A builder of inspection machines needs a linear motor stage that carries a camera, laser head or probe back and forth over circuit boards and wafers. It lies level on a machined bed. It runs all shift in filtered indoor air, but screws and clippings fall from the work above and must not reach the guides or motor. The machine's own drive supplies 230 V, reads a 5 V RS-422 encoder, and needs a 24 V signal at each end of travel and at a home point. If power fails at speed, the load must stop without damage.

The maker is a precision machining shop with a small coil-winding bench. It builds 400 stages a year with two fitters and hand tools, and can spend about €15,000 on tooling.

Fixed interfaces:
- **Bed:** M8 screws from below, two rows 80 mm apart, ten per row at 120 mm pitch; two 6 mm pins on the centreline, 960 mm apart.
- **Load:** a metal plate with two rows of three M5 screws, rows 157.5 mm apart, pitch 48 mm.

| Target | Limit |
|---|---|
| Working travel | at least 720 mm |
| Load | 25 kg, centre of mass up to 100 mm above its mounting face |
| Speed | 2 m/s with 25 kg; 4 m/s with 2 kg |
| Acceleration with 25 kg | 15 m/s² |
| Duty | one full-travel move every 2 s |
| Position reading | steps of 2 µm or finer |
| Length, without free leads | 1,300 mm |
| Width, everything included | 230 mm |
| Height of load face over bed | 110 mm |
| Mass | 25 kg, for a two-person lift without a hoist |
| Surroundings | 0 to 40 °C |
| Factory cost | €1,600 |

---

## Thrust from the duty

I allow 4 kg for the moving parts: carriage 1.1, iron core 0.9, copper 0.5, guide blocks 0.7, the rest 0.8.

- Peak: 29 kg × 15 m/s² = 435 N, plus friction and the machine's cable chain.
- Duty: reaching 2 m/s takes 0.133 s, and so does braking. Over a 2 s cycle that is 435 × √(0.267/2) = 159 N rms.

I aim for 190 N continuous and 579 N peak.

## One magnet row or two

| Option | At the brief's limits | Verdict |
|---|---|---|
| Ironless coil between two magnet rows | No pull on the guides, but 60 more magnets (1.9 kg) and a second steel track (3.2 kg) bring the stage to about 27 kg | too heavy, twice the magnet cost |
| Iron core over one row | 60 magnets; pulls hard on the guides | chosen |

The core is 45 mm wide and 122 mm long, so 190 N is 35 kPa over its face. Six teeth stand over seven 18 mm poles. Each tooth carries 156 turns of 0.8 mm wire, about 0.68 Ω. At 3.3 A the six coils lose 6 × 0.68 × 3.3² = 44 W cold. At 58 N/A and 4 m/s, each phase generates 58 × 4 / 3 = 77 V, or 134 V between leads, which a 230 V drive can supply.

The outer phases stand 0.5 mm outward and the end teeth are 1.1 mm slimmer. I estimate 4 N of cogging, still to be tested.

The track comes in 215.6 mm plates of twelve magnets. Four plates span 864 mm. With 720 mm of travel and the core on them, only 11 mm is left at each end, too little for overtravel. Five plates span 1,080 mm and allow 800 mm of stroke, with 20 mm more before the buffers.

## Reaching the load round a cover

| Option | Consequence | Verdict |
|---|---|---|
| Bellows each side of the carriage | Folded 1:8, about 110 mm an end; the folds wear and shed particles | rejected |
| Fixed band, carriage reaching round it | The band itself rubs on nothing; the sides stay open, and the brushes they need may shed too | chosen, provided the brushes shed less than bellows |

The carriage has two wings whose tops take the M5 rows, 95 mm over the bed. A 130 mm stainless band, 0.61 mm thick, runs between them. With edge beads it is 133 mm wide and covers the 132 mm between the base walls. It weighs 7 N/m, so at 500 N over 1,054 mm it sags 7 × 1.054² / (8 × 500) = 1.9 mm. It has 10 mm over the carriage. Two M3 jack screws at the far end draw it taut.

## Holding a 0.8 mm air gap

I design for a magnetic pull of 1,900 N. Two size 15 rails stand 96 mm apart, with four preloaded blocks. Pull, load and carriage put about 550 N on each block. Accelerating 25 kg with its mass 173 mm above the motor face adds 375 × 0.173 / (2 × 0.073) = 445 N. The total is about 1 kN against a rating of 11.4 kN.

The carriage is 10.9 mm thick over the core. As a beam between the rails it bends about 0.03 mm under 1,900 N, small against the gap.

The base is a trough: 9 mm floor, milled rail ledges at 25 mm, and thin walls. Its section of about 2,600 mm² weighs 8 kg in aluminium. In steel it would weigh 23 kg, nearly the whole mass limit.

Threads in laminations would be poor, so steel key bars lie in T-slots of the core's yoke. Eight M4 screws draw the bare back of the core against the carriage, which also carries the heat away.

## Stopping without power

Coasting energy is ½ × 29 × 2² = 58 J, or ½ × 6 × 4² = 48 J with the light head. Two polyurethane buffers an end absorb 70 J in 28 mm, with an estimated peak of 5.6 kN.

That force acts 37.5 mm above the end plate's seat, and the two M8 screws stand only 9 mm from the tipping edge. Each sees 5,600 × 37.5 / 9 / 2 = 11.7 kN of tension. To hold the push by friction at 0.15, each also needs 5,600 / 0.15 / 2 = 18.7 kN of preload, hence class 12.9. The 12 mm of thread in the base has yet to be worked out for that; it may need steel inserts. In the same stop, the high load puts about 5 kN on a guide block.

## Reading position and keeping leads still

A magnetic tape with a 1 µm readhead suits the open sides and the cost aim better than an optical scale. It lies in a milled groove outside the base wall, with a 0.5 mm gap set on a shim.

Three slotted photo switches stand on the other side, on brackets that slide along a T-slot. The flag trips the limits at 414.5 mm from the middle; the buffers begin at 420 mm. No lead of the stage crosses the travel. Motor and encoder inlets sit on the carriage, ready for the machine's chain.

## Making 400 a year

| Pieces | Material | Process and what it asks |
|---|---|---|
| Base, carriage | aluminium 6063-T6 | extruded, sawn, milled; one section each, stock on the seats |
| End plates, clamp plates, terminal box | aluminium 6061-T6 | milled from bar; round inside corners |
| Clamp bars, readhead angle | aluminium 6061-T6 | sawn stock, drilled and tapped in jigs; clamp bars also milled to clear the buffers |
| Key bars | steel C45, zinc plated | sawn stock, drilled and tapped in jigs |
| Cover band, magnet frames, cable clip, socket bracket | stainless 304 | laser-cut flat |
| Track covers, switch brackets, flag | stainless 304 | laser-cut and bent; one inside radius per thickness |
| Track plates | steel S235, nickel plated | sawn, drilled, ground |
| Core | electrical steel M400-50A | stamped, 90 laminations a core, 36,000 a year; one section |
| Coils, liners | copper, wound insulation | wound on formers; open slots let them slip on |
| Potting | epoxy | vacuum cast in an open mould; draft |
| Edge trims | PVC | extruded, cut to length |

I buy the guides, magnets, scale, readhead, switches, thermal cut-outs, buffers, connectors, clips and screws.

## Building it around magnets

1. Screw the rails to the base.
2. Wind, wire and pot the core, slide in the key bars, and screw it to the carriage with the blocks.
3. Run the carriage onto the rails before any magnet is there.
4. Lay each magnet plate with the carriage rolled to the other end.
5. Fit the scale, readhead, connectors and terminal box.
6. Fit the end plates with their buffers, then the band, and draw it taut.
7. Fit the switches, their leads and the flag.

## Check against the brief

| Target | Verdict |
|---|---|
| Travel 720 mm | met: 800 mm |
| Load 25 kg, 100 mm high | met on guide rating while running: about 1 kN on the worst block against 11.4 kN. Buffer stop to be tested: about 5 kN down on each block at one end and about 4 kN up on each at the other, which the M4 rail screws must hold. On one screw, 4,000 / 8.78 = 456 MPa exceeds the 450 MPa yield of A2-70 stainless, so they must become class 12.9, and their thread in the base be worked out |
| Speeds | to be tested; voltage suffices on paper. Readhead and drive must be chosen for 4 million steps a second |
| 15 m/s² | to be tested: 435 N needed, 579 N expected |
| Move every 2 s | to be tested: 159 N rms plus friction, 190 N expected |
| Stop on power loss | to be tested: 58 J against a 70 J rating. The 25 kg load sees up to 5,600 / 29 = 193 m/s², the light head at least 4² / (2 × 0.028) = 286 m/s² on average; if the buyer's heads can't stand that, the buffers must be longer |
| Reading 2 µm | met: 1 µm |
| Length 1,300 mm | met: 1,158 mm with the lead clip |
| Width 230 mm | met: 202 mm, terminal box to flag screws |
| Height 110 mm | met: 95 mm |
| Mass 25 kg | met: 22.7 kg |
| Falling dirt | not met: the band covers a straight fall, but a screw that bounces can enter the open sides and the windows in the end plates. The windows must be left out, and brush strips hung from the band's edges must close the sides down to the base walls; they will rub, so their drag, shedding and weight on the band have to be tested |
| Bed and load interfaces | met: M8 rows 80 mm apart, ten at 120 mm; 6 mm pins 960 mm apart; M5 rows 157.5 mm apart, three at 48 mm |
| Encoder and switch signals | met: 5 V RS-422; two limits and home at 24 V |
| 0 to 40 °C | open: the band needs the springs named below, then a test |
| Cost €1,600, tooling €15,000 | not costed; the single magnet row, two aluminium extrusions, magnetic tape and absence of injection moulds serve them. Parts, tooling and the fitters' hours must be priced before release |

Weak spots, the first three still open:

- Aluminium grows more than the steel band. Set at 20 °C, the band sags about 6.7 mm at 0 °C. At 40 °C its pull could reach about 2.2 kN unless the clamps slip. Disc springs under the jack screws' heads, with that clamp free to slide, must even this out; the model lacks them.
- The buffers are sized for coasting. A drive still pushing at 579 N adds 16 J over 28 mm and exceeds 70 J, so the drive must latch the limit signal and cut the current, which the buyer has yet to confirm.
- Continuous thrust needs the metal load plate as a heat sink. I estimate the wings warm by 20 to 25 K. The drift at the brief's duty has to be worked out and put to the buyer; the carriage may need cooling fins.
- Without current the carriage rolls freely, so the stage must lie level.

Open points, not yet in the model that follows:

- Closing the sides and the end plates' windows against bounced screws. This holds up the release.
- Rail screws of class 12.9, and disc springs under the jack screws' heads.

design.py (build123d, millimetres) builds the pieces and their assembly, and ends with product, the parts list, where each made piece names the folder of its shop programs. Its other words: bodies: what moves as one, the first standing still; joins: how the copies of a body hold; joints: a tree, each at 0 in the pose drawn; stops: copies that meet at the end of a range; order: each copy with the way it comes from, and how far; show: about six seconds of the product at work; stands: false if it is held, hung or bolted down; mounted: what a wall, door or bench holds; in_place: wound, tied or threaded where it sits; carries: the load of its use; yearly: how many are made in a year; spec: the ratings, loads, sizes and flows of such a product; harnesses: wires and cables with their ends, holds and runs, cut to length. Part 1 of 2:

FILE: design.py
"""Linear motor stage, 140 wide, 800 stroke. The carriage runs along y; the switches are on the +x side."""
from build123d import *

LENGTH, WIDTH = 1150, 140
STROKE, CARRIAGE_Y = 800, -5
CORE_DRILL = {3: 2.5, 4: 3.3, 5: 4.2, 6: 5.0, 8: 6.8}
PITCH = {3: 0.5, 4: 0.7, 5: 0.8, 6: 1.0, 8: 1.25}
CLEAR = {3: 3.4, 4: 4.5, 5: 5.5, 6: 6.6, 8: 9}
RUN_OUT = 3  # pitches of core hole beyond a blind thread
SHEET = 1.52  # switch brackets, flag, clip and magnet frames

# Base: an extruded trough with two rail ledges and a slot 5 groove in each side
END_T, END_FLANGE = 20, 3
BASE_L, BASE_H, WALL, EDGE = LENGTH - 2 * END_FLANGE, 49, 4, 0.8
GROOVE_Z, GROOVE_MOUTH, GROOVE_W, GROOVE_LIP, GROOVE_DEEP = 7.5, 5.2, 8.4, 1.8, 6.3
FLOOR, TROUGH, SEAT_Z, SEAT_W, SHOULDER, RELIEF = 9, 65, 25, 17, 3, 1
BED_HOLES = [(x, 120 * (i - 4.5)) for x in (-40, 40) for i in range(10)]  # M8 from below
BED_TAP = 12
BED_DOWEL, BED_DOWELS = 6, [(0, -480), (0, 480)]  # reamed in line with the rail shoulders
BASE_EARTH_AT, EARTH_TAP = (-WIDTH / 2, 500, 18), 8  # M4, masked from the anodising
FREE_LUG_AT = (-WIDTH / 2 - 20, LENGTH / 2 + 35, 0)

# Guides: two size 15 profile rails (ISO 12090-1), two blocks on each
RAIL_X, RAIL_L, RAIL_W, RAIL_H, RAIL_WAIST = 48, 1108, 15, 15, 11
RAIL_YS = [60 * i for i in range(-9, 10)]
RAIL_HOLES = [(x, y) for x in (-RAIL_X, RAIL_X) for y in RAIL_YS]
RAIL_HEAD, RAIL_SINK, RAIL_TAP, STRIP_W, STRIP_T = 7.5, 5.3, 8, 11, 0.3
BLOCK_L, BLOCK_STEEL, BLOCK_W, BLOCK_H, BLOCK_GAP, BLOCK_Y, BLOCK_TAP = 61.4, 39.4, 34, 28, 4.3, 36.5, 5
BLOCK_PATTERN = [(x, y) for x in (-13, 13) for y in (-13, 13)]
BLOCKS = [(x, y) for x in (-RAIL_X, RAIL_X) for y in (-BLOCK_Y, BLOCK_Y)]
BLOCK_HOLES = [(x + u, y + v) for x, y in BLOCKS for u, v in BLOCK_PATTERN]
DECK_Z = SEAT_Z + BLOCK_H

# Magnet track
POLE, POLES, PLATES = 18, 12, 5
TRACK_W, TRACK_T, TRACK_L = 63.5, 6, POLE * POLES - 0.4
MAGNET_L, MAGNET_W, MAGNET_T, MAGNET_PLAY = 45, 16, 6, 0.2
FOIL, FOIL_X, FOIL_LEG = 0.3, 23.3, 3.5
FOIL_PATH = [(-FOIL_X, -FOIL_LEG), (-FOIL_X, FOIL / 2), (FOIL_X, FOIL / 2), (FOIL_X, -FOIL_LEG)]
TRACK_YS = [POLE * POLES * (i - (PLATES - 1) / 2) for i in range(PLATES)]
MAGNET_YS = [POLE * (i - (POLES - 1) / 2) for i in range(POLES)]
TRACK_PATTERN = [(x, y) for x in (-27.5, 27.5) for y in MAGNET_YS[::2]]  # beside the north poles, so a plate fits one way round
TRACK_HOLES = [(x, y + v) for y in TRACK_YS for x, v in TRACK_PATTERN]
TRACK_TAP = 6
MAGNET_Z = FLOOR + TRACK_T

# Forcer: six teeth over seven poles, wound U -U -W W V -V in star; 58 N/A, 190 N at 3.3 A, 579 N at 11.5 A as the teeth saturate
TEETH, TOOTH_W, TOOTH_H, YOKE, YOKE_L, AIR_GAP = 6, 9, 28, 12, 122, 0.8
SPREAD, END_TRIM, END_TRIM_H = 0.5, 1.1, 20  # outer phases set outward and slimmer end teeth keep cogging to 4 N
TOOTH_PITCH, CORE_W, CORE_H = 7 * POLE / TEETH, MAGNET_L, TOOTH_H + YOKE
TOOTH_YS = [phase * (2 * TOOTH_PITCH + SPREAD) + s * TOOTH_PITCH / 2 for phase in (-1, 0, 1) for s in (-1, 1)]
KEY_W, KEY_T, KEY_L = 9.525, 4.763, CORE_W - 1  # solid tapped bars in T-slots of the yoke
KEY_LIP, KEY_MOUTH, KEY_PLAY = 2, 5, 0.4
KEY_XS, KEY_YS = (-14, 14), [TOOTH_YS[i] for i in (0, 2, 3, 5)]
CORE_HOLES = [(x, y) for x in KEY_XS for y in KEY_YS]
LINER, FORMER_R = 0.25, 0.6  # the liner covers the whole tooth, 2 beyond the winding at each end
COIL_BUILD, COIL_H, TURNS, WIRE, AMPS = 4.75, 23.8, 156, 0.8, 3.3  # six nested layers of 26 turns
COIL_Z, COIL_TOP = (TOOTH_H - COIL_H) / 2, (TOOTH_H + COIL_H) / 2
POT_W, POT_L, POT_H, POT_R, POT_DRAFT = 61, 131, 32.5, 3, 0.5  # the yoke's back stands clear of the resin
CUTOUT_W, CUTOUT_L, CUTOUT_H, SLEEVE, SLEEVE_L = 4, 14, 3, 0.5, 20
SLEEVE_W, SLEEVE_H, LOOM_W, LOOM_H, OUTLET_L = CUTOUT_W + 2 * SLEEVE, CUTOUT_H + 2 * SLEEVE, 5.8, 4.5, 11
LOOM_X, LOOM_Z, CUTOUT_X = (CORE_W + LOOM_W) / 2, COIL_TOP + SLEEVE_H / 2, (CORE_W + SLEEVE_W) / 2 + FORMER_R + LINER
SENSED = (0, 2, 4)  # one coil of each phase has a thermal switch on its +x end; the phase leads lie on the -x ends
CUTOUTS = [(CUTOUT_X, TOOTH_YS[i], LOOM_Z) for i in SENSED]
CORE_Z = MAGNET_Z + MAGNET_T + FOIL + AIR_GAP - DECK_Z

# Carriage: heights count from its underside
CARRIAGE_L, CARRIAGE_W, DECK_T, WING_T, WING_H = 135, 170, 14.5, 12.5, 42
SIDE, END, WING_X = CARRIAGE_W / 2, CARRIAGE_L / 2, (CARRIAGE_W - WING_T) / 2
SPINE_W, SPINE_T = 92, 20  # the deck is thicker over the forcer and where the buffers strike
RECESS_W, RECESS = CORE_W + 2, CORE_Z + CORE_H  # masked from the anodising, so that it earths and cools the core
STEP_W, STEP_H = POT_W + 1, CORE_Z + POT_H + 1  # clears the resin
RIB_X, RIB_W, RIB_H = RAIL_X + BLOCK_W / 2, 4, 2.5  # datum for one row of blocks
SINK_D, BLOCK_GRIP, CORE_GRIP = 8, 10, 5.4  # counterbores, and the metal left under the heads
DUCT, DUCT_DEEP, DUCT_L, BORE_D, BORE_Z = 12, 13, 30, 11, 7.5  # the motor's leads leave by a groove, then a bore
DUCT_X, BORE_L = -(CORE_W + DUCT + DUCT_L) / 2, SIDE - (CORE_W + DUCT) / 2 - DUCT_L
GROMMET_L, GROMMET_RIM = 22, 2  # lines the whole bore, which squeezes it onto the leads
PHASES_D, PHASES_Y, PAIR_D, PAIR_Y = 4, 1.7, 2.3, -2.7  # its two holes, for the sleeved phases and the thermal pair
LOAD_HOLES = [(x, y) for x in (-WING_X, WING_X) for y in (-48, 0, 48)]
DOWEL_HOLES = [(WING_X, -63), (-WING_X, -63), (-WING_X, 31), (-WING_X, 63)]
LOAD_TAP, DOWEL_D, DOWEL_DEEP = 12, 3, 6
CHAIN_Y, CHAIN_Z = 20, 17.5  # two M4 for the machine's cable chain
EARTH_AT = (-SIDE, 22, 15.5)  # M4 inside the terminal box, masked from the anodising
LUG_T, LUG_L, LUG_D, BASE_LUG_D, WASHER_T = 1.6, 14, 4, 5.2, 0.5
FLAG_Y, FLAG_Z, FLAG_PIN_Z, SPACER = 19, 10, 13.5, 4
CLIP_HOLES = [(66.5, 11), (78.5, 11)]
SOCKET_SCREWS = [(-WING_X, 5), (-WING_X, 17)]

# Terminal box, closed by the -x wing; its own x points up and its z away from the wing
BOX_L, BOX_W, BOX_T, BOX_WALL, BOX_END, BOX_R, BOX_Z = 100, 25.4, 25, 3, 8, 5, 10.5  # room for the leads' service loops
BOX_Y = END - BOX_L / 2  # the inlet stands beyond the wing's end, where fingers reach round its plug
EAR_W, EAR_T, EAR_NOTCH, INLET_Z, INLET_TAIL = 9.525, 4, 20, 13.5, 10
EAR_HOLES = [(17.5, -40), (17.5, 22)]
BOX_TAPS = [(-SIDE, BOX_Y + y, BOX_Z + x) for x, y in EAR_HOLES]

# Encoder on the -x side
SCALE_L, SCALE_W, SCALE_T, SCALE_Z, SCALE_SINK, READ_GAP = 1080, 10, 1.5, 37, 1, 0.5
LAND_H, LAND_LIP = SCALE_T - SCALE_SINK, 3  # the scale lies flush in a groove of a milled land
SCALE_LOW, SCALE_HIGH = SCALE_Z - SCALE_W / 2, SCALE_Z + SCALE_W / 2 + 0.4
HEAD_L, HEAD_W, HEAD_Y, HEAD_HOLE_Y = 34, 17, -52, 11
ANGLE_H, ANGLE_L, ANGLE_W, ANGLE_T, ANGLE_ZS = 28.575, 38.1, 14, 4.763, (4, 12.5)  # on the carriage's end face
SETTING_HOLE = 5  # lets the bracket slide to set the gap on a shim, 1 either way
SCALE_X = SCALE_SINK - WIDTH / 2
HEAD_X, HEAD_Z = SCALE_X - SCALE_T - READ_GAP - HEAD_W / 2, SCALE_LOW - DECK_Z
ANGLE_Y, ANGLE_Z = -END - ANGLE_T, HEAD_Z + SCALE_W
SIGNAL_D, STAY_W, STAY_X, STAY_Y, STAY_H = 4, 10, -80.7, 11, 10  # a P-clip on a spacer under the wing keeps the cable off the scale

# Turns that point a piece's z axis each way
UP, DOWN, RIGHT, LEFT, FRONT, BACK = (0, 0, 0), (180, 0, 0), (0, 90, 0), (0, -90, 0), (90, 0, 0), (-90, 0, 0)
LOW, TOP = (Align.CENTER, Align.CENTER, Align.MIN), (Align.CENTER, Align.CENTER, Align.MAX)

# Threads in the carriage's sides, ends and underside: face, size, depth, places
CARRIAGE_TAPS = [
    (RIGHT, 4, 8, [(SIDE, s * y, z) for s in (-1, 1) for y, z in ((CHAIN_Y, CHAIN_Z), (58.5, 6))]),
    (RIGHT, 3, 7, [(SIDE, y, z) for y, z in ((-62.5, 17), (-45, 17), (63, 20), (63, 25))]),
    (RIGHT, 3, 7, [(SIDE, -FLAG_Y, FLAG_Z), (SIDE, 0, FLAG_PIN_Z), (SIDE, FLAG_Y, FLAG_Z)]),
    (FRONT, 4, 8, [(x, -END, 5) for x in (-50, 50)]),
    (FRONT, 3, 7, [(s * x, -END, z) for s in (-1, 1) for x, z in (CLIP_HOLES[0], (80, 24))]),
    (BACK, 3, 7, [(x, END, z) for x, z in CLIP_HOLES]),
    (BACK, 4, 9, [(x, END, z) for x, z in SOCKET_SCREWS]),
    (BACK, 5, 15, [(0, END, DECK_T)]),  # for the shipping screw
    (LEFT, 4, 8, [(-SIDE, y, 28) for y in (-56, 56)]),  # for a cable chain on this side
    (LEFT, 4, 8, [*BOX_TAPS, EARTH_AT]),
    (FRONT, 3, 8, [(HEAD_X, -END, z) for z in ANGLE_ZS]),
    (DOWN, 4, 9, [(STAY_X, STAY_Y, 0)]),
]

# End plates, clamps and band: y counts inward from the stage's end
END_H, END_GAP = 80, 1.5
END_LIFT = 0.5  # the end plates stand clear of the bed, so that only the base's milled underside bears
STEM_W, STEM_R, FOOT_Y, FOOT_SINK_D, FOOT_SINK, FOOT_TAP = 120, 7, 12, 14, 27, 14
FOOT_HOLES = [(x, s * (LENGTH / 2 - FOOT_Y)) for s in (-1, 1) for x in (-RAIL_X, RAIL_X)]
WINDOW_W, WINDOW_H, WINDOW_Z, WINDOW_R = 61, 26, 48, 5
PORT_X, PORT_ZS, PORT_MOUTH = 35, (37.5, 62.5), 7  # four M6 round the window; the upper two take the buffers
# A pair of buffers takes 70 J in 28 of stroke, with 5.6 kN: the bare carriage at 5 m/s, or 30 kg of load at 2 m/s
BUFFER_D, BUFFER_BORE, BUFFER_L, BUFFER_PLATE, BUFFER_STUD, BUFFER_PIN = 20, 8.5, 63, 4.5, 18, 32
BULGE_W, BULGE = 20, 3  # room for them to swell under the clamp bars
CLAMP_Y, CLAMP_L, CLAMP_T, CLAMP_STEP, CLAMP_EDGE = 3, 45, 7, 21.5, 0.5
SLOT_XS, SLOT_Y, SLOT_TRAVEL, SLOT_W, SLOT_SINK, SLOT_TAP = (-61, -23, 23, 61), 12, 8.5, 7.5, 4, 9
BAR_W, BAR_T, BAR_TOP = 25.4, 9.525, 83
BAR_Y = CLAMP_Y + CLAMP_L - BAR_W / 2
GRIP_PITCH, GRIP_SINK_D = 40.5, 6.8
GRIP_HOLES = [(GRIP_PITCH * (i - 1), 32) for i in range(3)] + [(GRIP_PITCH * (1.5 - i), 43.5) for i in range(4)]
BAND_W, BAND_T, BAND_L = 130, 0.61, LENGTH - 48  # drawn flat; pulled with 500 N it sags 2 of the 10 that it has
JACK_XS, JACK_Z, JACK_TAP = (-11, 11), 76.5, 12  # two M3 through the far end plate draw its clamp bar outward
# The larger hole takes an M5 x 100 that holds the carriage on the buffers in transit, and comes out before use
FAR_HOLES = [(CLEAR[3], [(x, JACK_Z) for x in JACK_XS]), (CLEAR[5], [(0, DECK_Z + DECK_T)])]
TRIM_X, TRIM_W, TRIM_UP, TRIM_DOWN, TRIM_L = 61, 5.5, 3.5, 2.5, LENGTH - 2 * (CLAMP_Y + CLAMP_L) - 1
TRAVEL = LENGTH / 2 - END_T - BUFFER_PLATE - BUFFER_L - END  # from the middle to a buffer, where the flag still covers the limit switch

# Switches and sheet pieces; a path is the middle line of the sheet, in x and z
SWITCH_PITCH, NEAR_Y, FAR_Y = 36, -401, 419
SHELF_Z, SWITCH_X, BRACKET_END = 17, 9.5, 7.5
BRACKET_PATH = [(SHEET / 2, 1.5), (SHEET / 2, SHELF_Z - SHEET / 2), (18, SHELF_Z - SHEET / 2), (18, 29.5)]
SWITCH_W, SWITCH_T, SWITCH_H, SWITCH_FOOT, SWITCH_HOLE_Y, FORK_W, FORK_DEEP = 13, 7, 15.5, 3, 9.5, 5, 9
SWITCH_YS = [NEAR_Y - SWITCH_PITCH / 2, NEAR_Y + SWITCH_PITCH / 2, FAR_Y]  # limit, home, limit
SWITCH_HOLES = [(WIDTH / 2 + SWITCH_X, y + s * SWITCH_HOLE_Y) for y in SWITCH_YS for s in (-1, 1)]
NUT_YS = [y + s * (n * SWITCH_PITCH / 2 - BRACKET_END) for y, n in ((NEAR_Y, 2), (FAR_Y, 1)) for s in (-1, 1)]
NUT_L, NUT_W, NUT_T, NUT_COLLAR = 12, 8, 1.5, 4.8  # flat nuts, so that the leads pass behind them
CLINCH_HOLE, LEAD_D, BOOT_D, BOOT_L = 4.2, 2.5, 3.8, 2
LANE_X = WIDTH / 2 - GROOVE_DEEP + LEAD_D / 2  # the leads lie side by side on the groove's floor
LANES = (-2.8, 2.8, 0)  # those that pass the far bracket lie above and below its screws
KEEPER_L, KEEPER_YS = 15, [*range(-330, 471, 100), 555]  # clips that press the leads into the groove
TIE_Y, TIE_SLOT, TIE_PITCH = 9, (4.5, 1.6), 3.6  # a bridge between the near switches takes a tie for the longer lead
PLUG_D, PLUG_L, PLUG_X = 12, 40, -15  # each switch has its own plug, behind the far end
PLUG_YS = [LENGTH / 2 + 8 + 13 * i for i in (0, 2, 1)]
LOOP_T, LOOP_W = 1.2, 12  # the flat P-clip that takes a pull on them
FLAG_L, FLAG_H, BLADE_W, NOTCH = 49, 10.5, 9, 6
BLADE_X = WIDTH / 2 + SWITCH_X - SIDE - SPACER
FLAG_PATH = [(SHEET / 2, FLAG_PIN_Z), (SHEET / 2, -7.5), (BLADE_X, -7.5), (BLADE_X, -25)]
CLIP_OUTLINE = [(62, 1), (92, 1), (92, 19), (86, 19), (86, 28.5), (73, 28.5), (73, DECK_T), (62, DECK_T)]
CLIP_EYE, CLIP_EYE_AT = (4, 9), (87.5, 10.5)
SOCKET_X, SOCKET_Z, SOCKET_SHEET, SOCKET_THREAD, SOCKET_PITCH, SOCKET_NECK, SOCKET_BACK = -85, -16, 3.04, 16, 1.5, 8, 22
SOCKET_OUTLINE = [(-73, 22), (-85, 22), (-85, 2), (-97, -7), (-97, -28), (-73, -28)]

# Wiring. A coil starts at its inner layer and finishes at its outer one; the wires lie on the coils' ends in two tiers
START_X, FINISH_X, OUTLET_X, LOWER_Z, UPPER_Z = -24.3, -27.4, -26.5, COIL_TOP + 0.9, COIL_TOP + 3.2
COIL_TAIL = "0.5 mm2 PTFE yellow"  # the winding's own wire in a PTFE sleeve
THERMAL_WIRE, SIGNAL_AMPS = "AWG26 PTFE 600 V white", 0.01
# The service loops in the terminal box, by depth from the wing, y and z
PHASE_LOOP = [(8, -3, 5), (10, -11, 4), (14.5, -17, 7), (19, -10, 10), (18, 25, 9)]
PAIR_LOOP = [(5.5, -7, 7), (6.5, -15, 8), (12, -21.5, 12), (18, -14, 14.5), (17, 25, 14)]
EARTH_LOOP = [(2, -12, 17.5), (9, -20, 18), (15, -12, 18), (13, 25, 17)]
SAG_Z = 3.5  # the switch leads hang clear of the bed, and give way to a key in the brackets' screws
# Their net, the screw that they pass, and their lengths into the groove and to the plug
SWITCH_LEADS = [("LIMIT-", NUT_YS[1], 66, 55), ("HOME", NUT_YS[1], 63, 70), ("LIMIT+", NUT_YS[3], 61, 60)]


def drill(places, way, d, depth):
    with Locations(*[Location(p, way) for p in places]):
        Cylinder(d / 2, depth, align=TOP, mode=Mode.SUBTRACT)


def tap(places, way, size, depth):
    drill(places, way, size, depth)
    drill(places, way, CORE_DRILL[size], depth + RUN_OUT * PITCH[size])


def at_height(points, z):
    return [(x, y, z) for x, y in points]


def bent_section(path, t):
    """A sheet bent square along its middle line, with an inside radius of one thickness."""
    points = [Vector(p) for p in path]
    with BuildSketch() as section:
        with BuildLine():
            start = points[0]
            for before, corner, after in zip(points, points[1:], points[2:]):
                leg = Line(start, corner + 1.5 * t * (before - corner).normalized())
                start = TangentArc(leg @ 1, corner + 1.5 * t * (after - corner).normalized(), tangent=leg % 1) @ 1
            Line(start, points[-1])
        trace(line_width=t)
    return section.sketch


def groove_outline(side):
    """The side groove, from its lower lip round to its upper lip."""
    x = WIDTH / 2
    lower = [(x, GROOVE_MOUTH), (x - GROOVE_LIP, GROOVE_MOUTH), (x - GROOVE_LIP, GROOVE_W), (x - GROOVE_DEEP, GROOVE_W)]
    return [(side * u, GROOVE_Z - w / 2) for u, w in lower] + [(side * u, GROOVE_Z + w / 2) for u, w in reversed(lower)]


def base_outline(stock=0):
    """The base's section, with stock on the faces that are milled."""
    x, datum, trough = WIDTH / 2, RAIL_X - RAIL_W / 2, TROUGH / 2 - stock
    foot = [(x - EDGE - stock, -stock), (x, EDGE), *groove_outline(1)]
    wall = [(x, BASE_H), (x - WALL, BASE_H), (x - WALL, SEAT_Z - RELIEF), (datum + SEAT_W, SEAT_Z - RELIEF),
            (datum + SEAT_W, SEAT_Z + stock), (datum + stock, SEAT_Z + stock), (datum + stock, SEAT_Z + SHOULDER),
            (trough, SEAT_Z + SHOULDER), (trough, FLOOR + stock)]
    land, low, high = x + LAND_H + stock, SCALE_LOW - LAND_LIP, SCALE_HIGH + LAND_LIP
    groove = [] if stock else [(land, SCALE_LOW), (-SCALE_X, SCALE_LOW), (-SCALE_X, SCALE_HIGH), (land, SCALE_HIGH)]
    scale_bed = [(x, low), (land, low), *groove, (land, high), (x, high)]
    return foot + wall + [(-u, z) for u, z in reversed(foot + scale_bed + wall)]


def carriage_outline(stock=0):
    """The carriage's section, with stock on the faces that are milled."""
    recess = [(w / 2 - stock, z - stock) for w, z in ((RECESS_W, RECESS), (RECESS_W, STEP_H), (STEP_W, STEP_H), (STEP_W, 0))]
    rib = [(RIB_X - stock, -stock), (RIB_X - stock, -RIB_H), (RIB_X + RIB_W, -RIB_H), (RIB_X + RIB_W, 0), (SIDE, 0)]
    wing = [(SIDE, WING_H + stock), (SIDE - WING_T, WING_H + stock), (SIDE - WING_T, DECK_T)]
    top = wing + [(SPINE_W / 2, DECK_T), (SPINE_W / 2, SPINE_T)]
    return recess + rib + top + [(-x, z) for x, z in reversed(recess + [(SIDE, -stock)] + top)]


def make_base():
    with BuildPart() as base:
        with BuildSketch(Plane.XZ):
            Polygon(*base_outline(), align=None)
        extrude(amount=BASE_L / 2, both=True)
        tap(at_height(BED_HOLES, 0), DOWN, 8, BED_TAP)
        drill(at_height(BED_DOWELS, FLOOR), UP, BED_DOWEL, FLOOR)
        tap(at_height(RAIL_HOLES, SEAT_Z), UP, 4, RAIL_TAP)
        tap(at_height(TRACK_HOLES, FLOOR), UP, 3, TRACK_TAP)
        with Locations((0, -BASE_L / 2, SEAT_Z), (0, BASE_L / 2, SEAT_Z)):  # seats of the end plates
            Box(2 * RAIL_X, BASE_L - RAIL_L, SHOULDER, align=LOW, mode=Mode.SUBTRACT)
        tap(at_height(FOOT_HOLES, SEAT_Z), UP, 8, FOOT_TAP)
        tap([BASE_EARTH_AT], LEFT, 4, EARTH_TAP)
    return base.part


def stem_section():
    """The thick part of an end plate, which stands between and over the base's walls."""
    with BuildSketch() as stem:
        with Locations((0, END_H)):
            Rectangle(WIDTH, END_H - BASE_H - END_GAP, align=(Align.CENTER, Align.MAX))
            Rectangle(STEM_W, END_H - SEAT_Z, align=(Align.CENTER, Align.MAX))
        fillet(stem.vertices().group_by(Axis.Y)[1].sort_by(Axis.X)[1:3], STEM_R)
    return stem.sketch


def make_end_plate():
    with BuildPart() as plate:
        with Locations((0, 0, END_LIFT)):
            Box(WIDTH, END_FLANGE, END_H - END_LIFT, align=(Align.CENTER, Align.MIN, Align.MIN))
        chamfer(plate.faces().sort_by(Axis.Y)[0].edges(), EDGE)
        with BuildSketch(Plane.XZ.offset(-END_T)):
            add(stem_section())
        extrude(amount=END_T - END_FLANGE)
        with BuildSketch(Plane.XZ):
            with Locations((0, WINDOW_Z)):
                RectangleRounded(WINDOW_W, WINDOW_H, WINDOW_R)
            Polygon(*groove_outline(-1), align=None)
            Polygon(*reversed(groove_outline(1)), align=None)
        extrude(amount=-END_T, mode=Mode.SUBTRACT)
        with Locations(*[Location((x, 0, z), FRONT) for x in (-PORT_X, PORT_X) for z in PORT_ZS]):
            CounterSinkHole(3, PORT_MOUTH / 2, counter_sink_angle=90)
        with Locations((-RAIL_X, FOOT_Y, END_H), (RAIL_X, FOOT_Y, END_H)):
            CounterBoreHole(CLEAR[8] / 2, FOOT_SINK_D / 2, FOOT_SINK)
        tap([(x, SLOT_Y, END_H) for x in SLOT_XS], UP, 4, SLOT_TAP)
    return plate.part


def make_far_end_plate():
    with BuildPart() as plate:
        add(make_end_plate())
        for d, points in FAR_HOLES:
            drill([(x, 0, z) for x, z in points], FRONT, d, END_T)
    return plate.part


def make_clamp_plate():
    with BuildPart() as plate:
        with Locations((0, CLAMP_Y, 0)):
            Box(WIDTH, CLAMP_L, CLAMP_T, align=(Align.CENTER, Align.MIN, Align.MIN))
        chamfer(plate.edges().group_by(Axis.Z)[-1], CLAMP_EDGE)
        with Locations((0, CLAMP_STEP, 0)):
            Box(WIDTH, CLAMP_L, BAR_TOP + BAND_T - END_H, align=(Align.CENTER, Align.MIN, Align.MIN), mode=Mode.SUBTRACT)
        for width, depth in ((SLOT_W, SLOT_SINK), (CLEAR[4], CLAMP_T)):  # the slots let the band be drawn taut
            with BuildSketch(Plane.XY.offset(CLAMP_T)):
                with Locations(*[(x, SLOT_Y) for x in SLOT_XS]):
                    SlotCenterToCenter(SLOT_TRAVEL, width, rotation=90)
            extrude(amount=-depth, mode=Mode.SUBTRACT)
        with Locations(*at_height(GRIP_HOLES, CLAMP_T)):
            CounterSinkHole(CLEAR[3] / 2, GRIP_SINK_D / 2, counter_sink_angle=90)
    return plate.part


def make_clamp_bar():
    with BuildPart() as bar:
        Box(WIDTH, BAR_W, BAR_T, align=TOP)
        drill([(x, y - BAR_Y, 0) for x, y in GRIP_HOLES], UP, 3, BAR_T)
        with Locations((-PORT_X, 0, -BAR_T), (PORT_X, 0, -BAR_T)):
            Box(BULGE_W, BAR_W, BULGE, align=LOW, mode=Mode.SUBTRACT)
        tap([(x, -BAR_W / 2, JACK_Z - BAR_TOP) for x in JACK_XS], FRONT, 3, JACK_TAP)
    return bar.part


def make_cover_band():
    with BuildPart() as band:
        Box(BAND_W, BAND_L, BAND_T, align=LOW)
        drill([(x, s * (LENGTH / 2 - y), BAND_T) for x, y in GRIP_HOLES for s in (-1, 1)], UP, CLEAR[3], BAND_T)
    return band.part


def trim_section():
    """A bead that is pushed onto the band's edge."""
    with BuildSketch() as section:
        with Locations((0, -TRIM_DOWN)):
            Rectangle(TRIM_W, TRIM_UP + TRIM_DOWN, align=Align.MIN)
        fillet(section.vertices().group_by(Axis.Y)[-1], 1.5)
        Rectangle(BAND_W / 2 - TRIM_X, BAND_T, align=Align.MIN, mode=Mode.SUBTRACT)
        with Locations((TRIM_W, -0.5)):
            Rectangle(1, 1.6, mode=Mode.SUBTRACT)
    return section.sketch


def make_edge_trim():
    with BuildPart() as trim:
        with BuildSketch(Plane.XZ):
            add(trim_section())
        extrude(amount=TRIM_L / 2, both=True)
    return trim.part


def make_carriage():
    with BuildPart() as carriage:
        with BuildSketch(Plane.XZ):
            Polygon(*carriage_outline(), align=None)
        extrude(amount=END, both=True)
        with BuildSketch():
            with Locations((DUCT_X, 0)):
                SlotCenterToCenter(DUCT_L, DUCT)
        extrude(amount=DUCT_DEEP, mode=Mode.SUBTRACT)
        drill([(-SIDE, 0, BORE_Z)], LEFT, BORE_D, BORE_L)
        for holes, seat in ((BLOCK_HOLES, BLOCK_GRIP), (CORE_HOLES, RECESS + CORE_GRIP)):
            with Locations(*at_height(holes, SPINE_T)):
                CounterBoreHole(CLEAR[4] / 2, SINK_D / 2, SPINE_T - seat, SPINE_T)
        tap(at_height(LOAD_HOLES, WING_H), UP, 5, LOAD_TAP)
        drill(at_height(DOWEL_HOLES, WING_H), UP, DOWEL_D, DOWEL_DEEP)
        for way, size, depth, places in CARRIAGE_TAPS:
            tap(places, way, size, depth)
    return carriage.part


def make_track_plate():
    with BuildPart() as plate:
        Box(TRACK_W, TRACK_L, TRACK_T, align=LOW)
        drill(at_height(TRACK_PATTERN, TRACK_T), UP, CLEAR[3], TRACK_T)
    return plate.part


def make_magnet_frame():
    with BuildPart() as frame:
        with BuildSketch():
            RectangleRounded(TRACK_W, TRACK_L - 2, 1)  # the end windows are open
            with Locations(*[(0, y) for y in MAGNET_YS]):
                Rectangle(MAGNET_L + MAGNET_PLAY, MAGNET_W + MAGNET_PLAY, mode=Mode.SUBTRACT)
        extrude(amount=SHEET)
        drill(at_height(TRACK_PATTERN, SHEET), UP, CLEAR[3], SHEET)
    return frame.part


def make_track_cover():
    with BuildPart() as cover:
        with BuildSketch(Plane.XZ):
            add(bent_section(FOIL_PATH, FOIL))
        extrude(amount=TRACK_L / 2, both=True)
    return cover.part


def make_core():
    with BuildPart() as core:
        with BuildSketch(Plane.YZ):
            with Locations((0, TOOTH_H + YOKE / 2)):
                Rectangle(YOKE_L, YOKE)
            with Locations(*[(y, TOOTH_H / 2) for y in TOOTH_YS]):
                Rectangle(TOOTH_W, TOOTH_H)
            with GridLocations(2 * TOOTH_YS[-1] + TOOTH_W, 0, 2, 1):
                Rectangle(2 * END_TRIM, 2 * END_TRIM_H, mode=Mode.SUBTRACT)
            with Locations(*[(y, CORE_H - KEY_LIP) for y in KEY_YS]):
                Rectangle(KEY_W + KEY_PLAY, KEY_T + KEY_PLAY, align=(Align.CENTER, Align.MAX), mode=Mode.SUBTRACT)
                Rectangle(KEY_MOUTH, 2 * KEY_LIP, mode=Mode.SUBTRACT)
        extrude(amount=CORE_W / 2, both=True)
    return core.part


def make_key_bar():
    with BuildPart() as bar:
        Box(KEY_L, KEY_W, KEY_T, align=TOP)
        drill([(x, 0, 0) for x in KEY_XS], UP, 4, KEY_T)
    return bar.part


def round_former(build):
    return RectangleRounded(CORE_W + 2 * (FORMER_R + build), TOOTH_W + 2 * build, FORMER_R + build, mode=Mode.PRIVATE)


def wrap(inside, build, height):
    with BuildPart() as ring:
        with BuildSketch():
            add(round_former(inside + build))
            add(round_former(inside), mode=Mode.SUBTRACT)
        extrude(amount=height)
    return ring.part


def make_liner():
    return wrap(0, LINER, TOOTH_H)


def make_coil():
    return wrap(LINER, COIL_BUILD, COIL_H)


def lead_room():
    """What the sleeved leads and thermal switches take up along both ends of the coils, across under the yoke, and on their way up and out."""
    with BuildPart() as room:
        with Locations((-LOOM_X, 0, COIL_TOP), (LOOM_X, 0, COIL_TOP)):
            Box(LOOM_W, 2 * TOOTH_YS[-1] + SLEEVE_L, LOOM_H, align=LOW)
        with Locations(*CUTOUTS):
            Box(SLEEVE_W, SLEEVE_L, SLEEVE_H)
        with Locations((0, 0, COIL_TOP)):
            Box(CORE_W, TOOTH_PITCH - TOOTH_W, TOOTH_H - COIL_TOP, align=LOW)
        with Locations((-LOOM_X, 0, COIL_TOP)):
            Box(LOOM_W, OUTLET_L, POT_H - COIL_TOP, align=LOW)
    return room.part


def lined_core():
    """The core with its liners, behind which the varnish has filled the gaps."""
    lined_tooth = round_former(LINER)
    with BuildPart() as core:
        add(make_core())
        with BuildSketch():
            with Locations(*[(0, y) for y in TOOTH_YS]):
                add(lined_tooth)
        extrude(amount=TOOTH_H)
    return core.part


def potted_parts():
    """What stands in the potting mould."""
    coils = {f"coil{i}": Location((0, y, COIL_Z)) * make_coil() for i, y in enumerate(TOOTH_YS, 1)}
    return {"core": lined_core(), "leads": lead_room(), **coils}


def make_potting():
    inserts = list(potted_parts().values())
    with BuildPart() as potting:
        with BuildSketch(Plane.XY.offset(POT_H)):
            RectangleRounded(POT_W, POT_L, POT_R)
        extrude(amount=-POT_H, taper=POT_DRAFT)
        add(inserts, mode=Mode.SUBTRACT)  # the resin closes round each lead; their room is drawn as one
    return potting.part


def switch_bracket(count):
    length = count * SWITCH_PITCH
    with BuildPart() as bracket:
        with BuildSketch(Plane.XZ):
            add(bent_section(BRACKET_PATH, SHEET))
        extrude(amount=length / 2, both=True)
        fillet(bracket.edges().filter_by(Axis.X).group_by(Axis.Z)[0], 1)
        fillet(bracket.edges().filter_by(Axis.X).group_by(Axis.Z)[-1], 1)
        drill([(0, s * (length / 2 - BRACKET_END), GROOVE_Z) for s in (-1, 1)], LEFT, CLEAR[3], SHEET)
        with BuildSketch(Plane.XY.offset(SHELF_Z)):
            with Locations((SWITCH_X, 0)), GridLocations(0, SWITCH_PITCH, 1, count):
                with GridLocations(0, SWITCH_HOLE_Y, 1, 3):  # two clinch nuts, and the lead between them
                    Circle(CLINCH_HOLE / 2)
        extrude(amount=-SHEET, mode=Mode.SUBTRACT)
    return bracket.part


def make_long_bracket():
    with BuildPart() as bracket:
        add(switch_bracket(2))
        with BuildSketch(Plane.YZ):
            with Locations((TIE_Y, GROOVE_Z)), GridLocations(0, TIE_PITCH, 1, 2):
                SlotOverall(*TIE_SLOT)
        extrude(amount=SHEET, mode=Mode.SUBTRACT)
    return bracket.part


def make_short_bracket():
    return switch_bracket(1)


def make_flag():
    with BuildPart() as flag:
        with BuildSketch(Plane.XZ):
            add(bent_section(FLAG_PATH, SHEET))
        extrude(amount=FLAG_L, both=True)
        with BuildSketch(Plane.YZ):
            with Locations((0, FLAG_PIN_Z)):
                RectangleRounded(FLAG_L, FLAG_H, 1, align=(Align.CENTER, Align.MAX))
                Rectangle(BLADE_W, FLAG_L, align=(Align.CENTER, Align.MAX))
        extrude(amount=FLAG_L, both=True, mode=Mode.INTERSECT)
        drill([(0, y, FLAG_Z) for y in (-FLAG_Y, FLAG_Y)], LEFT, CLEAR[3], SHEET)
        drill([(0, 0, FLAG_PIN_Z)], LEFT, NOTCH, SHEET)
    return flag.part


def make_cable_clip():
    with BuildPart() as clip:
        with BuildSketch():
            Polygon(*CLIP_OUTLINE, align=None)
            fillet(vertices().group_by(Axis.X)[-1], 4)
            fillet(vertices().filter_by_position(Axis.X, 0, CLIP_EYE_AT[0]), 1)
            with Locations(CLIP_EYE_AT):  # eye for a cable tie
                RectangleRounded(*CLIP_EYE, 1.5, mode=Mode.SUBTRACT)
        extrude(amount=SHEET)
        drill(at_height(CLIP_HOLES, SHEET), UP, CLEAR[3], SHEET)
    return clip.part


def make_socket_bracket():
    with BuildPart() as bracket:
        with BuildSketch():
            Polygon(*SOCKET_OUTLINE, align=None)
            fillet(vertices(), 4)
        extrude(amount=SOCKET_SHEET)
        drill(at_height(SOCKET_SCREWS, SOCKET_SHEET), UP, CLEAR[4], SOCKET_SHEET)
        drill([(SOCKET_X, SOCKET_Z, SOCKET_SHEET)], UP, SOCKET_THREAD + 0.2, SOCKET_SHEET)
    return bracket.part


def box_pocket():
    return RectangleRounded(BOX_W - 2 * BOX_WALL, BOX_L - 2 * BOX_END, BOX_R, mode=Mode.PRIVATE)


def ear_notch():
    """Keeps the ear off the wing's thread for the cable chain."""
    return RectangleRounded(2 * EAR_W, 2 * EAR_NOTCH, BOX_R, mode=Mode.PRIVATE).moved(Location((BOX_W / 2 + EAR_W, BOX_L / 2)))


def make_terminal_box():
    with BuildPart() as box:
        Box(BOX_W, BOX_L, BOX_T, align=LOW)
        with Locations(((BOX_W + EAR_W) / 2, 0, 0)):
            Box(EAR_W, BOX_L, EAR_T, align=LOW)
        with BuildSketch():
            add(box_pocket())
            add(ear_notch())
        extrude(amount=BOX_T - BOX_WALL, mode=Mode.SUBTRACT)
        drill(at_height(EAR_HOLES, EAR_T), UP, CLEAR[4], EAR_T)
        drill([(0, BOX_L / 2, INLET_Z)], BACK, SOCKET_THREAD, BOX_END + BOX_R)
    return box.part


def make_readhead_bracket():
    with BuildPart() as bracket:
        with BuildSketch(Plane.YZ):
            Rectangle(ANGLE_T, ANGLE_H, align=Align.MIN)
            Rectangle(ANGLE_L, ANGLE_T, align=Align.MIN)
        extrude(amount=ANGLE_W / 2, both=True)
        drill([(0, 0, z - ANGLE_Z) for z in ANGLE_ZS], FRONT, SETTING_HOLE, ANGLE_T)
        drill([(0, HEAD_Y - ANGLE_Y + s * HEAD_HOLE_Y, 0) for s in (-1, 1)], DOWN, 3, ANGLE_T)
    return bracket.part


# Bought parts

def rail_bar(length, play):
    w, n, h = RAIL_W / 2 + play, RAIL_WAIST / 2 + play, RAIL_H + play
    with BuildPart() as bar:
        with BuildSketch(Plane.XZ):
            Polygon((0, 0), (w, 0), (w, 6.75), (n, 8.7), (n, 10.2), (w, 12), (w, h - 0.75), (w - 0.75, h), (0, h), align=None)
            mirror(about=Plane.YZ)
        extrude(amount=length / 2, both=True)
    return bar.part


def make_rail():
    with BuildPart() as rail:
        add(rail_bar(RAIL_L, 0))
        with Locations((0, 0, RAIL_H)):
            Box(STRIP_W, RAIL_L, STRIP_T, align=TOP, mode=Mode.SUBTRACT)  # the cover strip counts in the rail's height
        with Locations(*[(0, y, RAIL_H) for y in RAIL_YS]):
            CounterBoreHole(CLEAR[4] / 2, RAIL_HEAD / 2, RAIL_SINK)
    return rail.part


def make_guide_block():
    with BuildPart() as block:
        with Locations((0, 0, BLOCK_GAP)):
            Box(BLOCK_W, BLOCK_STEEL, BLOCK_H - BLOCK_GAP, align=LOW)
            chamfer(block.edges().filter_by(Axis.Y).group_by(Axis.Z)[-1], 0.5)
            Box(BLOCK_W - 1, BLOCK_L, BLOCK_H - BLOCK_GAP - 1.2, align=LOW)  # end caps and wipers
        add(rail_bar(BLOCK_L, 0.15), mode=Mode.SUBTRACT)  # preloaded balls close this gap
        drill(at_height(BLOCK_PATTERN, BLOCK_H), UP, 4, BLOCK_TAP)
        for y, way in ((-BLOCK_L / 2, FRONT), (BLOCK_L / 2, BACK)):  # flush grease port between the wiper's two screws
            drill([(0, y, 21)], way, 4, 5)
            drill([(x, y, 20) for x in (-8.5, 8.5)], way, 5.5, 0.6)
            drill([(x, y, 20) for x in (-8.5, 8.5)], way, 2.5, 2.5)
    return block.part


def plain_block(x, y, z, align=LOW):
    with BuildPart() as block:
        Box(x, y, z, align=align)
    return block.part


def make_rail_strip():
    return plain_block(STRIP_W, RAIL_L, STRIP_T, TOP)


def make_magnet():
    return plain_block(MAGNET_L, MAGNET_W, MAGNET_T, Align.CENTER)


def make_thermal_switch():
    return plain_block(CUTOUT_W, CUTOUT_L, CUTOUT_H, Align.CENTER)


def make_switch_sleeve():
    with BuildPart() as sleeve:
        Box(SLEEVE_W, SLEEVE_L, SLEEVE_H)
        Box(CUTOUT_W, SLEEVE_L, CUTOUT_H, mode=Mode.SUBTRACT)
    return sleeve.part


def make_scale():
    return plain_block(SCALE_W, SCALE_L, SCALE_T)


def make_readhead():
    with BuildPart() as head:
        Box(HEAD_W, HEAD_L, SCALE_W, align=LOW)
        chamfer(head.edges().filter_by(Axis.Z), 1)
        drill([(0, s * HEAD_HOLE_Y, 0) for s in (-1, 1)], DOWN, 3.6, SCALE_W)
    return head.part


def make_photo_switch():
    with BuildPart() as switch:
        with BuildSketch():
            RectangleRounded(SWITCH_W, 2 * SWITCH_HOLE_Y + SWITCH_T, 3)
        extrude(amount=SWITCH_FOOT)
        Box(SWITCH_W, SWITCH_T, SWITCH_H, align=LOW)
        with Locations((0, 0, SWITCH_H)):
            Box(FORK_W, SWITCH_T, FORK_DEEP, align=TOP, mode=Mode.SUBTRACT)
        chamfer(switch.edges().group_by(Axis.Z)[-1], 0.6)
        drill([(0, s * SWITCH_HOLE_Y, 0) for s in (-1, 1)], DOWN, CLEAR[3], SWITCH_FOOT)
        Cylinder(BOOT_D / 2, BOOT_L, align=TOP)  # boot of the three-core lead
    return switch.part


def pin_cup(top, bore, pins, pin_d):
    """Shrouded pins in the mouth of a connector."""
    with BuildSketch(Plane.XY.offset(top)) as cup:
        Circle(bore / 2)
        with PolarLocations(0.32 * bore, pins):  # on one circle and without the coding key
            Circle(pin_d / 2, mode=Mode.SUBTRACT)
    extrude(cup.sketch, amount=-8, mode=Mode.SUBTRACT)
    drill([(0, 0, top)], UP, bore, 2)


def make_switch_plug():
    with BuildPart() as plug:
        Cylinder(PLUG_D / 2, PLUG_L - 6.5, align=LOW)
        chamfer(plug.edges().group_by(Axis.Z)[0], 3)
        Cylinder(4, PLUG_L, align=LOW)
        pin_cup(PLUG_L, 5.6, 3, 1)
    return plug.part


def make_buffer_stud():
    with BuildPart() as stud:
        Cylinder(3, BUFFER_STUD, align=LOW)
        chamfer(stud.edges().group_by(Axis.Z)[-1], 0.6)
        Cylinder(BUFFER_D / 2, BUFFER_PLATE, align=TOP)
        Cylinder(BUFFER_BORE / 2, BUFFER_PLATE + BUFFER_PIN, align=TOP)  # keeps the tube from buckling
        fillet(stud.edges().group_by(Axis.Z)[0], 2)
    return stud.part


def make_buffer():
    with BuildPart() as buffer:
        Cylinder(BUFFER_D / 2, BUFFER_L, align=TOP)
        fillet(buffer.edges().group_by(Axis.Z)[0], 2)
        Hole(BUFFER_BORE / 2)
    return buffer.part


def make_signal_socket():
    """M12 x 1 inlet to IEC 61076-2-101. Its M16 x 1.5 neck goes through the plate from behind, so it is wired first."""
    with BuildPart() as socket:
        with BuildSketch():
            RegularPolygon(9.5, 6, major_radius=False, rotation=30)
        extrude(amount=-4)
        Cylinder(SOCKET_THREAD / 2, SOCKET_NECK, align=LOW)
        Cylinder(6, 19, align=LOW)
        Cylinder(6.5, SOCKET_BACK, align=TOP)  # clamps the cable's screen and jacket
        pin_cup(19, 8.6, 8, 0.8)
    return socket.part


def make_motor_socket():
    """M16 servo power inlet that screws into the terminal box; its crimp contacts then snap in from behind."""
    with BuildPart() as socket:
        with BuildSketch():
            RegularPolygon(9.5, 6, major_radius=False)
        extrude(amount=4)
        Cylinder(8, 20, align=LOW)
        Cylinder(SOCKET_THREAD / 2, INLET_TAIL, align=TOP)
        pin_cup(20, 13, 8, 1.25)
    return socket.part


def make_grommet():
    with BuildPart() as grommet:
        Cylinder(BORE_D / 2 + 0.15, GROMMET_L, align=TOP)
        Cylinder(BORE_D / 2 + 1, GROMMET_RIM, align=LOW)
        for d, y in ((PHASES_D, PHASES_Y), (PAIR_D, PAIR_Y)):
            drill([(0, y, GROMMET_RIM)], UP, d, GROMMET_RIM + GROMMET_L)
    return grommet.part


def make_groove_clip():
    neck, nose = GROOVE_MOUTH / 2 + 0.1, WIDTH / 2 - GROOVE_LIP - LANE_X
    with BuildPart() as clip:
        with BuildSketch(Plane.XZ):
            Polygon((1, 0), (1, neck), (0, neck), (0, neck + 0.4), (-nose, neck - 0.4), (-nose, 0), align=None)
            mirror(about=Plane.XZ)
            with Locations(*[(-nose, lane) for lane in LANES]):  # two ribs keep the leads in their lanes
                Circle(LEAD_D / 2, mode=Mode.SUBTRACT)
        extrude(amount=KEEPER_L / 2, both=True)
    return clip.part


def make_p_clip(d, lanes, width, screw):
    """The loop lies one width from the screw; its coat is drawn as it closes round the cables."""
    high = d + 2 * LOOP_T
    with BuildPart() as clip:
        with BuildSketch(Plane.YZ):
            with Locations((width, 0)):
                Rectangle(1.5 * width, 2 * LOOP_T, align=(Align.MAX, Align.MIN))
            with Locations(*[(width + lane, high / 2) for lane in lanes]):
                Circle(high / 2)
                Circle(d / 2, mode=Mode.SUBTRACT)
        extrude(amount=width / 2, both=True)
        Hole(CLEAR[screw] / 2)
    return clip.part


def make_nut(size, across_flats, height):
    with BuildPart() as nut:
        with BuildSketch():
            RegularPolygon(across_flats / 2, 6, major_radius=False, rotation=30)
            Circle(size / 2, mode=Mode.SUBTRACT)
        extrude(amount=height)
    return nut.part


def make_earth_lug(barrel):
    with BuildPart() as lug:
        with BuildSketch():
            Circle(4)
            Rectangle(8, 4, align=(Align.MIN, Align.CENTER))
            Circle(2.15, mode=Mode.SUBTRACT)
        extrude(amount=LUG_T)
        with Locations(Location((LUG_L, 0, barrel / 2 + 0.05), RIGHT)):
            Cylinder(barrel / 2, 7, align=TOP)
            Cylinder((barrel - LUG_T) / 2, 7, align=TOP, mode=Mode.SUBTRACT)
    return lug.part


def make_washer(bore, outside):
    with BuildPart() as washer:
        Cylinder(outside / 2, WASHER_T, align=LOW)
        Hole(bore / 2)
    return washer.part


def make_slot_nut():
    with BuildPart() as nut:
        with BuildSketch():
            RectangleRounded(NUT_L, NUT_W, 1.5)
        extrude(amount=-NUT_T)
        fillet(nut.edges().group_by(Axis.Z)[0], 0.5)
        Cylinder(NUT_COLLAR / 2, NUT_T, align=LOW)
        Hole(1.5)
    return nut.part

def make_clinch_nut():
    with BuildPart() as nut:
        Cylinder(3.15, 1.5, align=LOW)
        Cylinder(CLINCH_HOLE / 2, 0.9, align=TOP)
        Hole(1.5)
    return nut.part


def make_spacer(bore, outside, length):
    with BuildPart() as spacer:
        Cylinder(outside / 2, length, align=LOW)
        Hole(bore / 2)
    return spacer.part


def key_socket(top, across_flats):
    with BuildSketch(Plane.XY.offset(top)) as hexagon:
        RegularPolygon(across_flats / 2, 6, major_radius=False)
    extrude(hexagon.sketch, amount=-0.6 * across_flats, mode=Mode.SUBTRACT)


def make_cap_screw(size, length):
    head, key = {3: (5.5, 2.5), 4: (7, 3), 6: (10, 5), 8: (13, 6)}[size]
    with BuildPart() as screw:
        Cylinder(head / 2, size, align=LOW)
        chamfer(screw.edges().group_by(Axis.Z)[-1], size / 10)
        Cylinder(size / 2, length, align=TOP)
        key_socket(size, key)
    return screw.part


def make_button_screw(length):
    with BuildPart() as screw:
        Cylinder(2.85, 1.65, align=LOW)
        fillet(screw.edges().group_by(Axis.Z)[-1], 1.4)
        Cylinder(1.5, length, align=TOP)
        key_socket(1.65, 2)
    return screw.part


def make_countersunk_screw(length):
    with BuildPart() as screw:
        Cone(1.5, 3.36, 1.86, align=TOP)
        Cylinder(1.5, length, align=TOP)
        key_socket(0, 2)
    return screw.part


if __name__ == "__main__":
    ends = [Location((0, -LENGTH / 2, 0)), Location((0, LENGTH / 2, 0), (0, 0, 180))]
    slide = Location((0, CARRIAGE_Y, DECK_Z))
    forcer = slide * Location((0, 0, CORE_Z))
    clamp_top = END_H + CLAMP_T
    buffers = [end * Location((x, END_T, PORT_ZS[1]), FRONT) for end in ends for x in (-PORT_X, PORT_X)]
    box = slide * Location((-SIDE, BOX_Y, BOX_Z), LEFT)
    socket = slide * Location((SOCKET_X, END, SOCKET_Z), BACK)
    stay = slide * Location((STAY_X, STAY_Y, 0), (180, 0, 90))
    earths = [slide * Location(EARTH_AT, (0, -90, -90)), Location(BASE_EARTH_AT, (0, -90, 90))]
    setters = [slide * Location((HEAD_X, ANGLE_Y, z), FRONT) for z in ANGLE_ZS]
    clamp_plate, clamp_bar, trim = make_clamp_plate(), make_clamp_bar(), make_edge_trim()
    rail, strip, block = make_rail(), make_rail_strip(), make_guide_block()
    track, frame, magnet, foil = make_track_plate(), make_magnet_frame(), make_magnet(), make_track_cover()
    liner, coil, key, cutout, sleeve = make_liner(), make_coil(), make_key_bar(), make_thermal_switch(), make_switch_sleeve()
    switch, plug, keeper, stud, buffer = make_photo_switch(), make_switch_plug(), make_groove_clip(), make_buffer_stud(), make_buffer()
    slot_nut, clinch_nut, spacer, washer = make_slot_nut(), make_clinch_nut(), make_spacer(3.2, 6, SPACER), make_washer(3.2, 7)
    base_lug = make_earth_lug(BASE_LUG_D)
    lock_washer = make_washer(4.3, 8)  # without its teeth
    m3x6, m3x12, m3x16, m3x30 = (make_cap_screw(3, n) for n in (6, 12, 16, 30))
    m4x8, m4x10, m4x12, m4x14, m4x16, m4x20 = (make_cap_screw(4, n) for n in (8, 10, 12, 14, 16, 20))
    m6x12, m8x40 = make_cap_screw(6, 12), make_cap_screw(8, 40)
    sunk, button5, button6, button10 = make_countersunk_screw(10), *(make_button_screw(n) for n in (5, 6, 10))
    assembly = Compound(children=[
        Location((0, 0, 0)) * make_base(),  # Base-1
        Location((SCALE_X, 0, SCALE_Z), LEFT) * make_scale(),  # Scale-1
        *[Location((x, 0, SEAT_Z)) * rail for x in (-RAIL_X, RAIL_X)],  # Rail
        *[Location((x, y, SEAT_Z + RAIL_H - RAIL_SINK)) * m4x16 for x, y in RAIL_HOLES],  # Rail screw
        *[Location((x, 0, SEAT_Z + RAIL_H)) * strip for x in (-RAIL_X, RAIL_X)],  # Rail strip
        *[Location((0, y, FLOOR)) * track for y in TRACK_YS],  # Track plate
        *[Location((0, y, MAGNET_Z)) * frame for y in TRACK_YS],  # Magnet frame
        *[Location((0, y + v, MAGNET_Z + MAGNET_T / 2), (180 * i, 0, 0)) * magnet for y in TRACK_YS for i, v in enumerate(MAGNET_YS)],  # Magnet
        *[Location((0, y, MAGNET_Z + MAGNET_T)) * foil for y in TRACK_YS],  # Track cover
        *[Location((x, y, MAGNET_Z + SHEET)) * m3x12 for x, y in TRACK_HOLES],  # Track screw
        ends[0] * make_end_plate(),  # End plate-1
        ends[1] * make_far_end_plate(),  # Far end plate-1
        *[end * Location((x, FOOT_Y, END_H - FOOT_SINK)) * m8x40 for end in ends for x in (-RAIL_X, RAIL_X)],  # End screw
        *[place * stud for place in buffers],  # Buffer stud
        *[place * Location((0, 0, -BUFFER_PLATE)) * buffer for place in buffers],  # Buffer
        *[end * Location((0, 0, END_H)) * clamp_plate for end in ends],  # Clamp plate
        *[end * Location((0, BAR_Y, BAR_TOP)) * clamp_bar for end in ends],  # Clamp bar
        *[end * Location((x, y, clamp_top)) * sunk for end in ends for x, y in GRIP_HOLES],  # Band screw
        *[end * Location((x, SLOT_Y, clamp_top - SLOT_SINK)) * m4x10 for end in ends for x in SLOT_XS],  # Slot screw
        *[ends[1] * Location((x, 0, JACK_Z), FRONT) * m3x30 for x in JACK_XS],  # Jack screw
        Location((0, 0, BAR_TOP)) * make_cover_band(),  # Cover band-1
        *[Location((s * TRIM_X, 0, BAR_TOP), (0, 0, turn)) * trim for s, turn in ((1, 0), (-1, 180))],  # Edge trim
        Location((WIDTH / 2, NEAR_Y, 0)) * make_long_bracket(),  # Long bracket-1
        Location((WIDTH / 2, FAR_Y, 0)) * make_short_bracket(),  # Short bracket-1
        *[Location((WIDTH / 2 - GROOVE_LIP, y, GROOVE_Z), (0, 90, 90)) * slot_nut for y in NUT_YS],  # Slot nut
        *[Location((WIDTH / 2 + SHEET, y, GROOVE_Z), RIGHT) * button5 for y in NUT_YS],  # Bracket screw
        *[Location((WIDTH / 2 + SWITCH_X, y, SHELF_Z)) * switch for y in SWITCH_YS],
        *[Location((x, y, SHELF_Z - SHEET), DOWN) * clinch_nut for x, y in SWITCH_HOLES],  # Clinch nut
        *[Location((x, y, SHELF_Z + SWITCH_FOOT)) * m3x6 for x, y in SWITCH_HOLES],  # Switch screw
        *[Location((WIDTH / 2 - GROOVE_LIP, y, GROOVE_Z)) * keeper for y in KEEPER_YS],  # Groove clip
        *[Location((PLUG_X, y, PLUG_D / 2), LEFT) * plug for y in PLUG_YS],  # Plug
        Location((PORT_X, LENGTH / 2, PORT_ZS[0]), BACK) * make_p_clip(LEAD_D, LANES, LOOP_W, 6),  # Lead clip-1
        Location((PORT_X, LENGTH / 2 + 2 * LOOP_T, PORT_ZS[0]), BACK) * m6x12,  # Lead clip screw-1
        slide * make_carriage(),  # Carriage-1
        *[slide * Location((x, y, -BLOCK_H)) * block for x, y in BLOCKS],  # Guide block
        *[slide * Location((x, y, BLOCK_GRIP)) * m4x14 for x, y in BLOCK_HOLES],  # Block screw
        forcer * make_core(),  # Core-1
        *[forcer * Location((0, y, CORE_H - KEY_LIP)) * key for y in KEY_YS],  # Key bar
        *[forcer * Location((0, y, 0)) * liner for y in TOOTH_YS],  # Liner
        *[forcer * Location((0, y, COIL_Z)) * coil for y in TOOTH_YS],  # Coil
        *[forcer * Location(at) * cutout for at in CUTOUTS],  # Thermal switch
        *[forcer * Location(at) * sleeve for at in CUTOUTS],  # Switch sleeve
        forcer * make_potting(),  # Potting-1
        *[slide * Location((x, y, RECESS + CORE_GRIP)) * m4x12 for x, y in CORE_HOLES],  # Core screw
        slide * Location((HEAD_X, ANGLE_Y, ANGLE_Z)) * make_readhead_bracket(),  # Readhead bracket-1
        *[place * washer for place in setters],  # Readhead washer
        *[place * Location((0, 0, WASHER_T)) * m3x12 for place in setters],  # Angle screw
        slide * Location((HEAD_X, HEAD_Y, HEAD_Z)) * make_readhead(),  # Readhead-1
        *[slide * Location((HEAD_X, HEAD_Y + s * HEAD_HOLE_Y, HEAD_Z), DOWN) * m3x16 for s in (-1, 1)],  # Readhead screw
        slide * Location((-SIDE, 0, BORE_Z), LEFT) * make_grommet(),  # Grommet-1
        slide * Location((0, END + SOCKET_SHEET, 0), FRONT) * make_socket_bracket(),  # Socket bracket-1
        *[slide * Location((x, END + SOCKET_SHEET, z), BACK) * m4x10 for x, z in SOCKET_SCREWS],  # Side screw
        box * make_terminal_box(),  # Terminal box-1
        *[box * Location((x, y, EAR_T)) * m4x10 for x, y in EAR_HOLES],  # Box screw
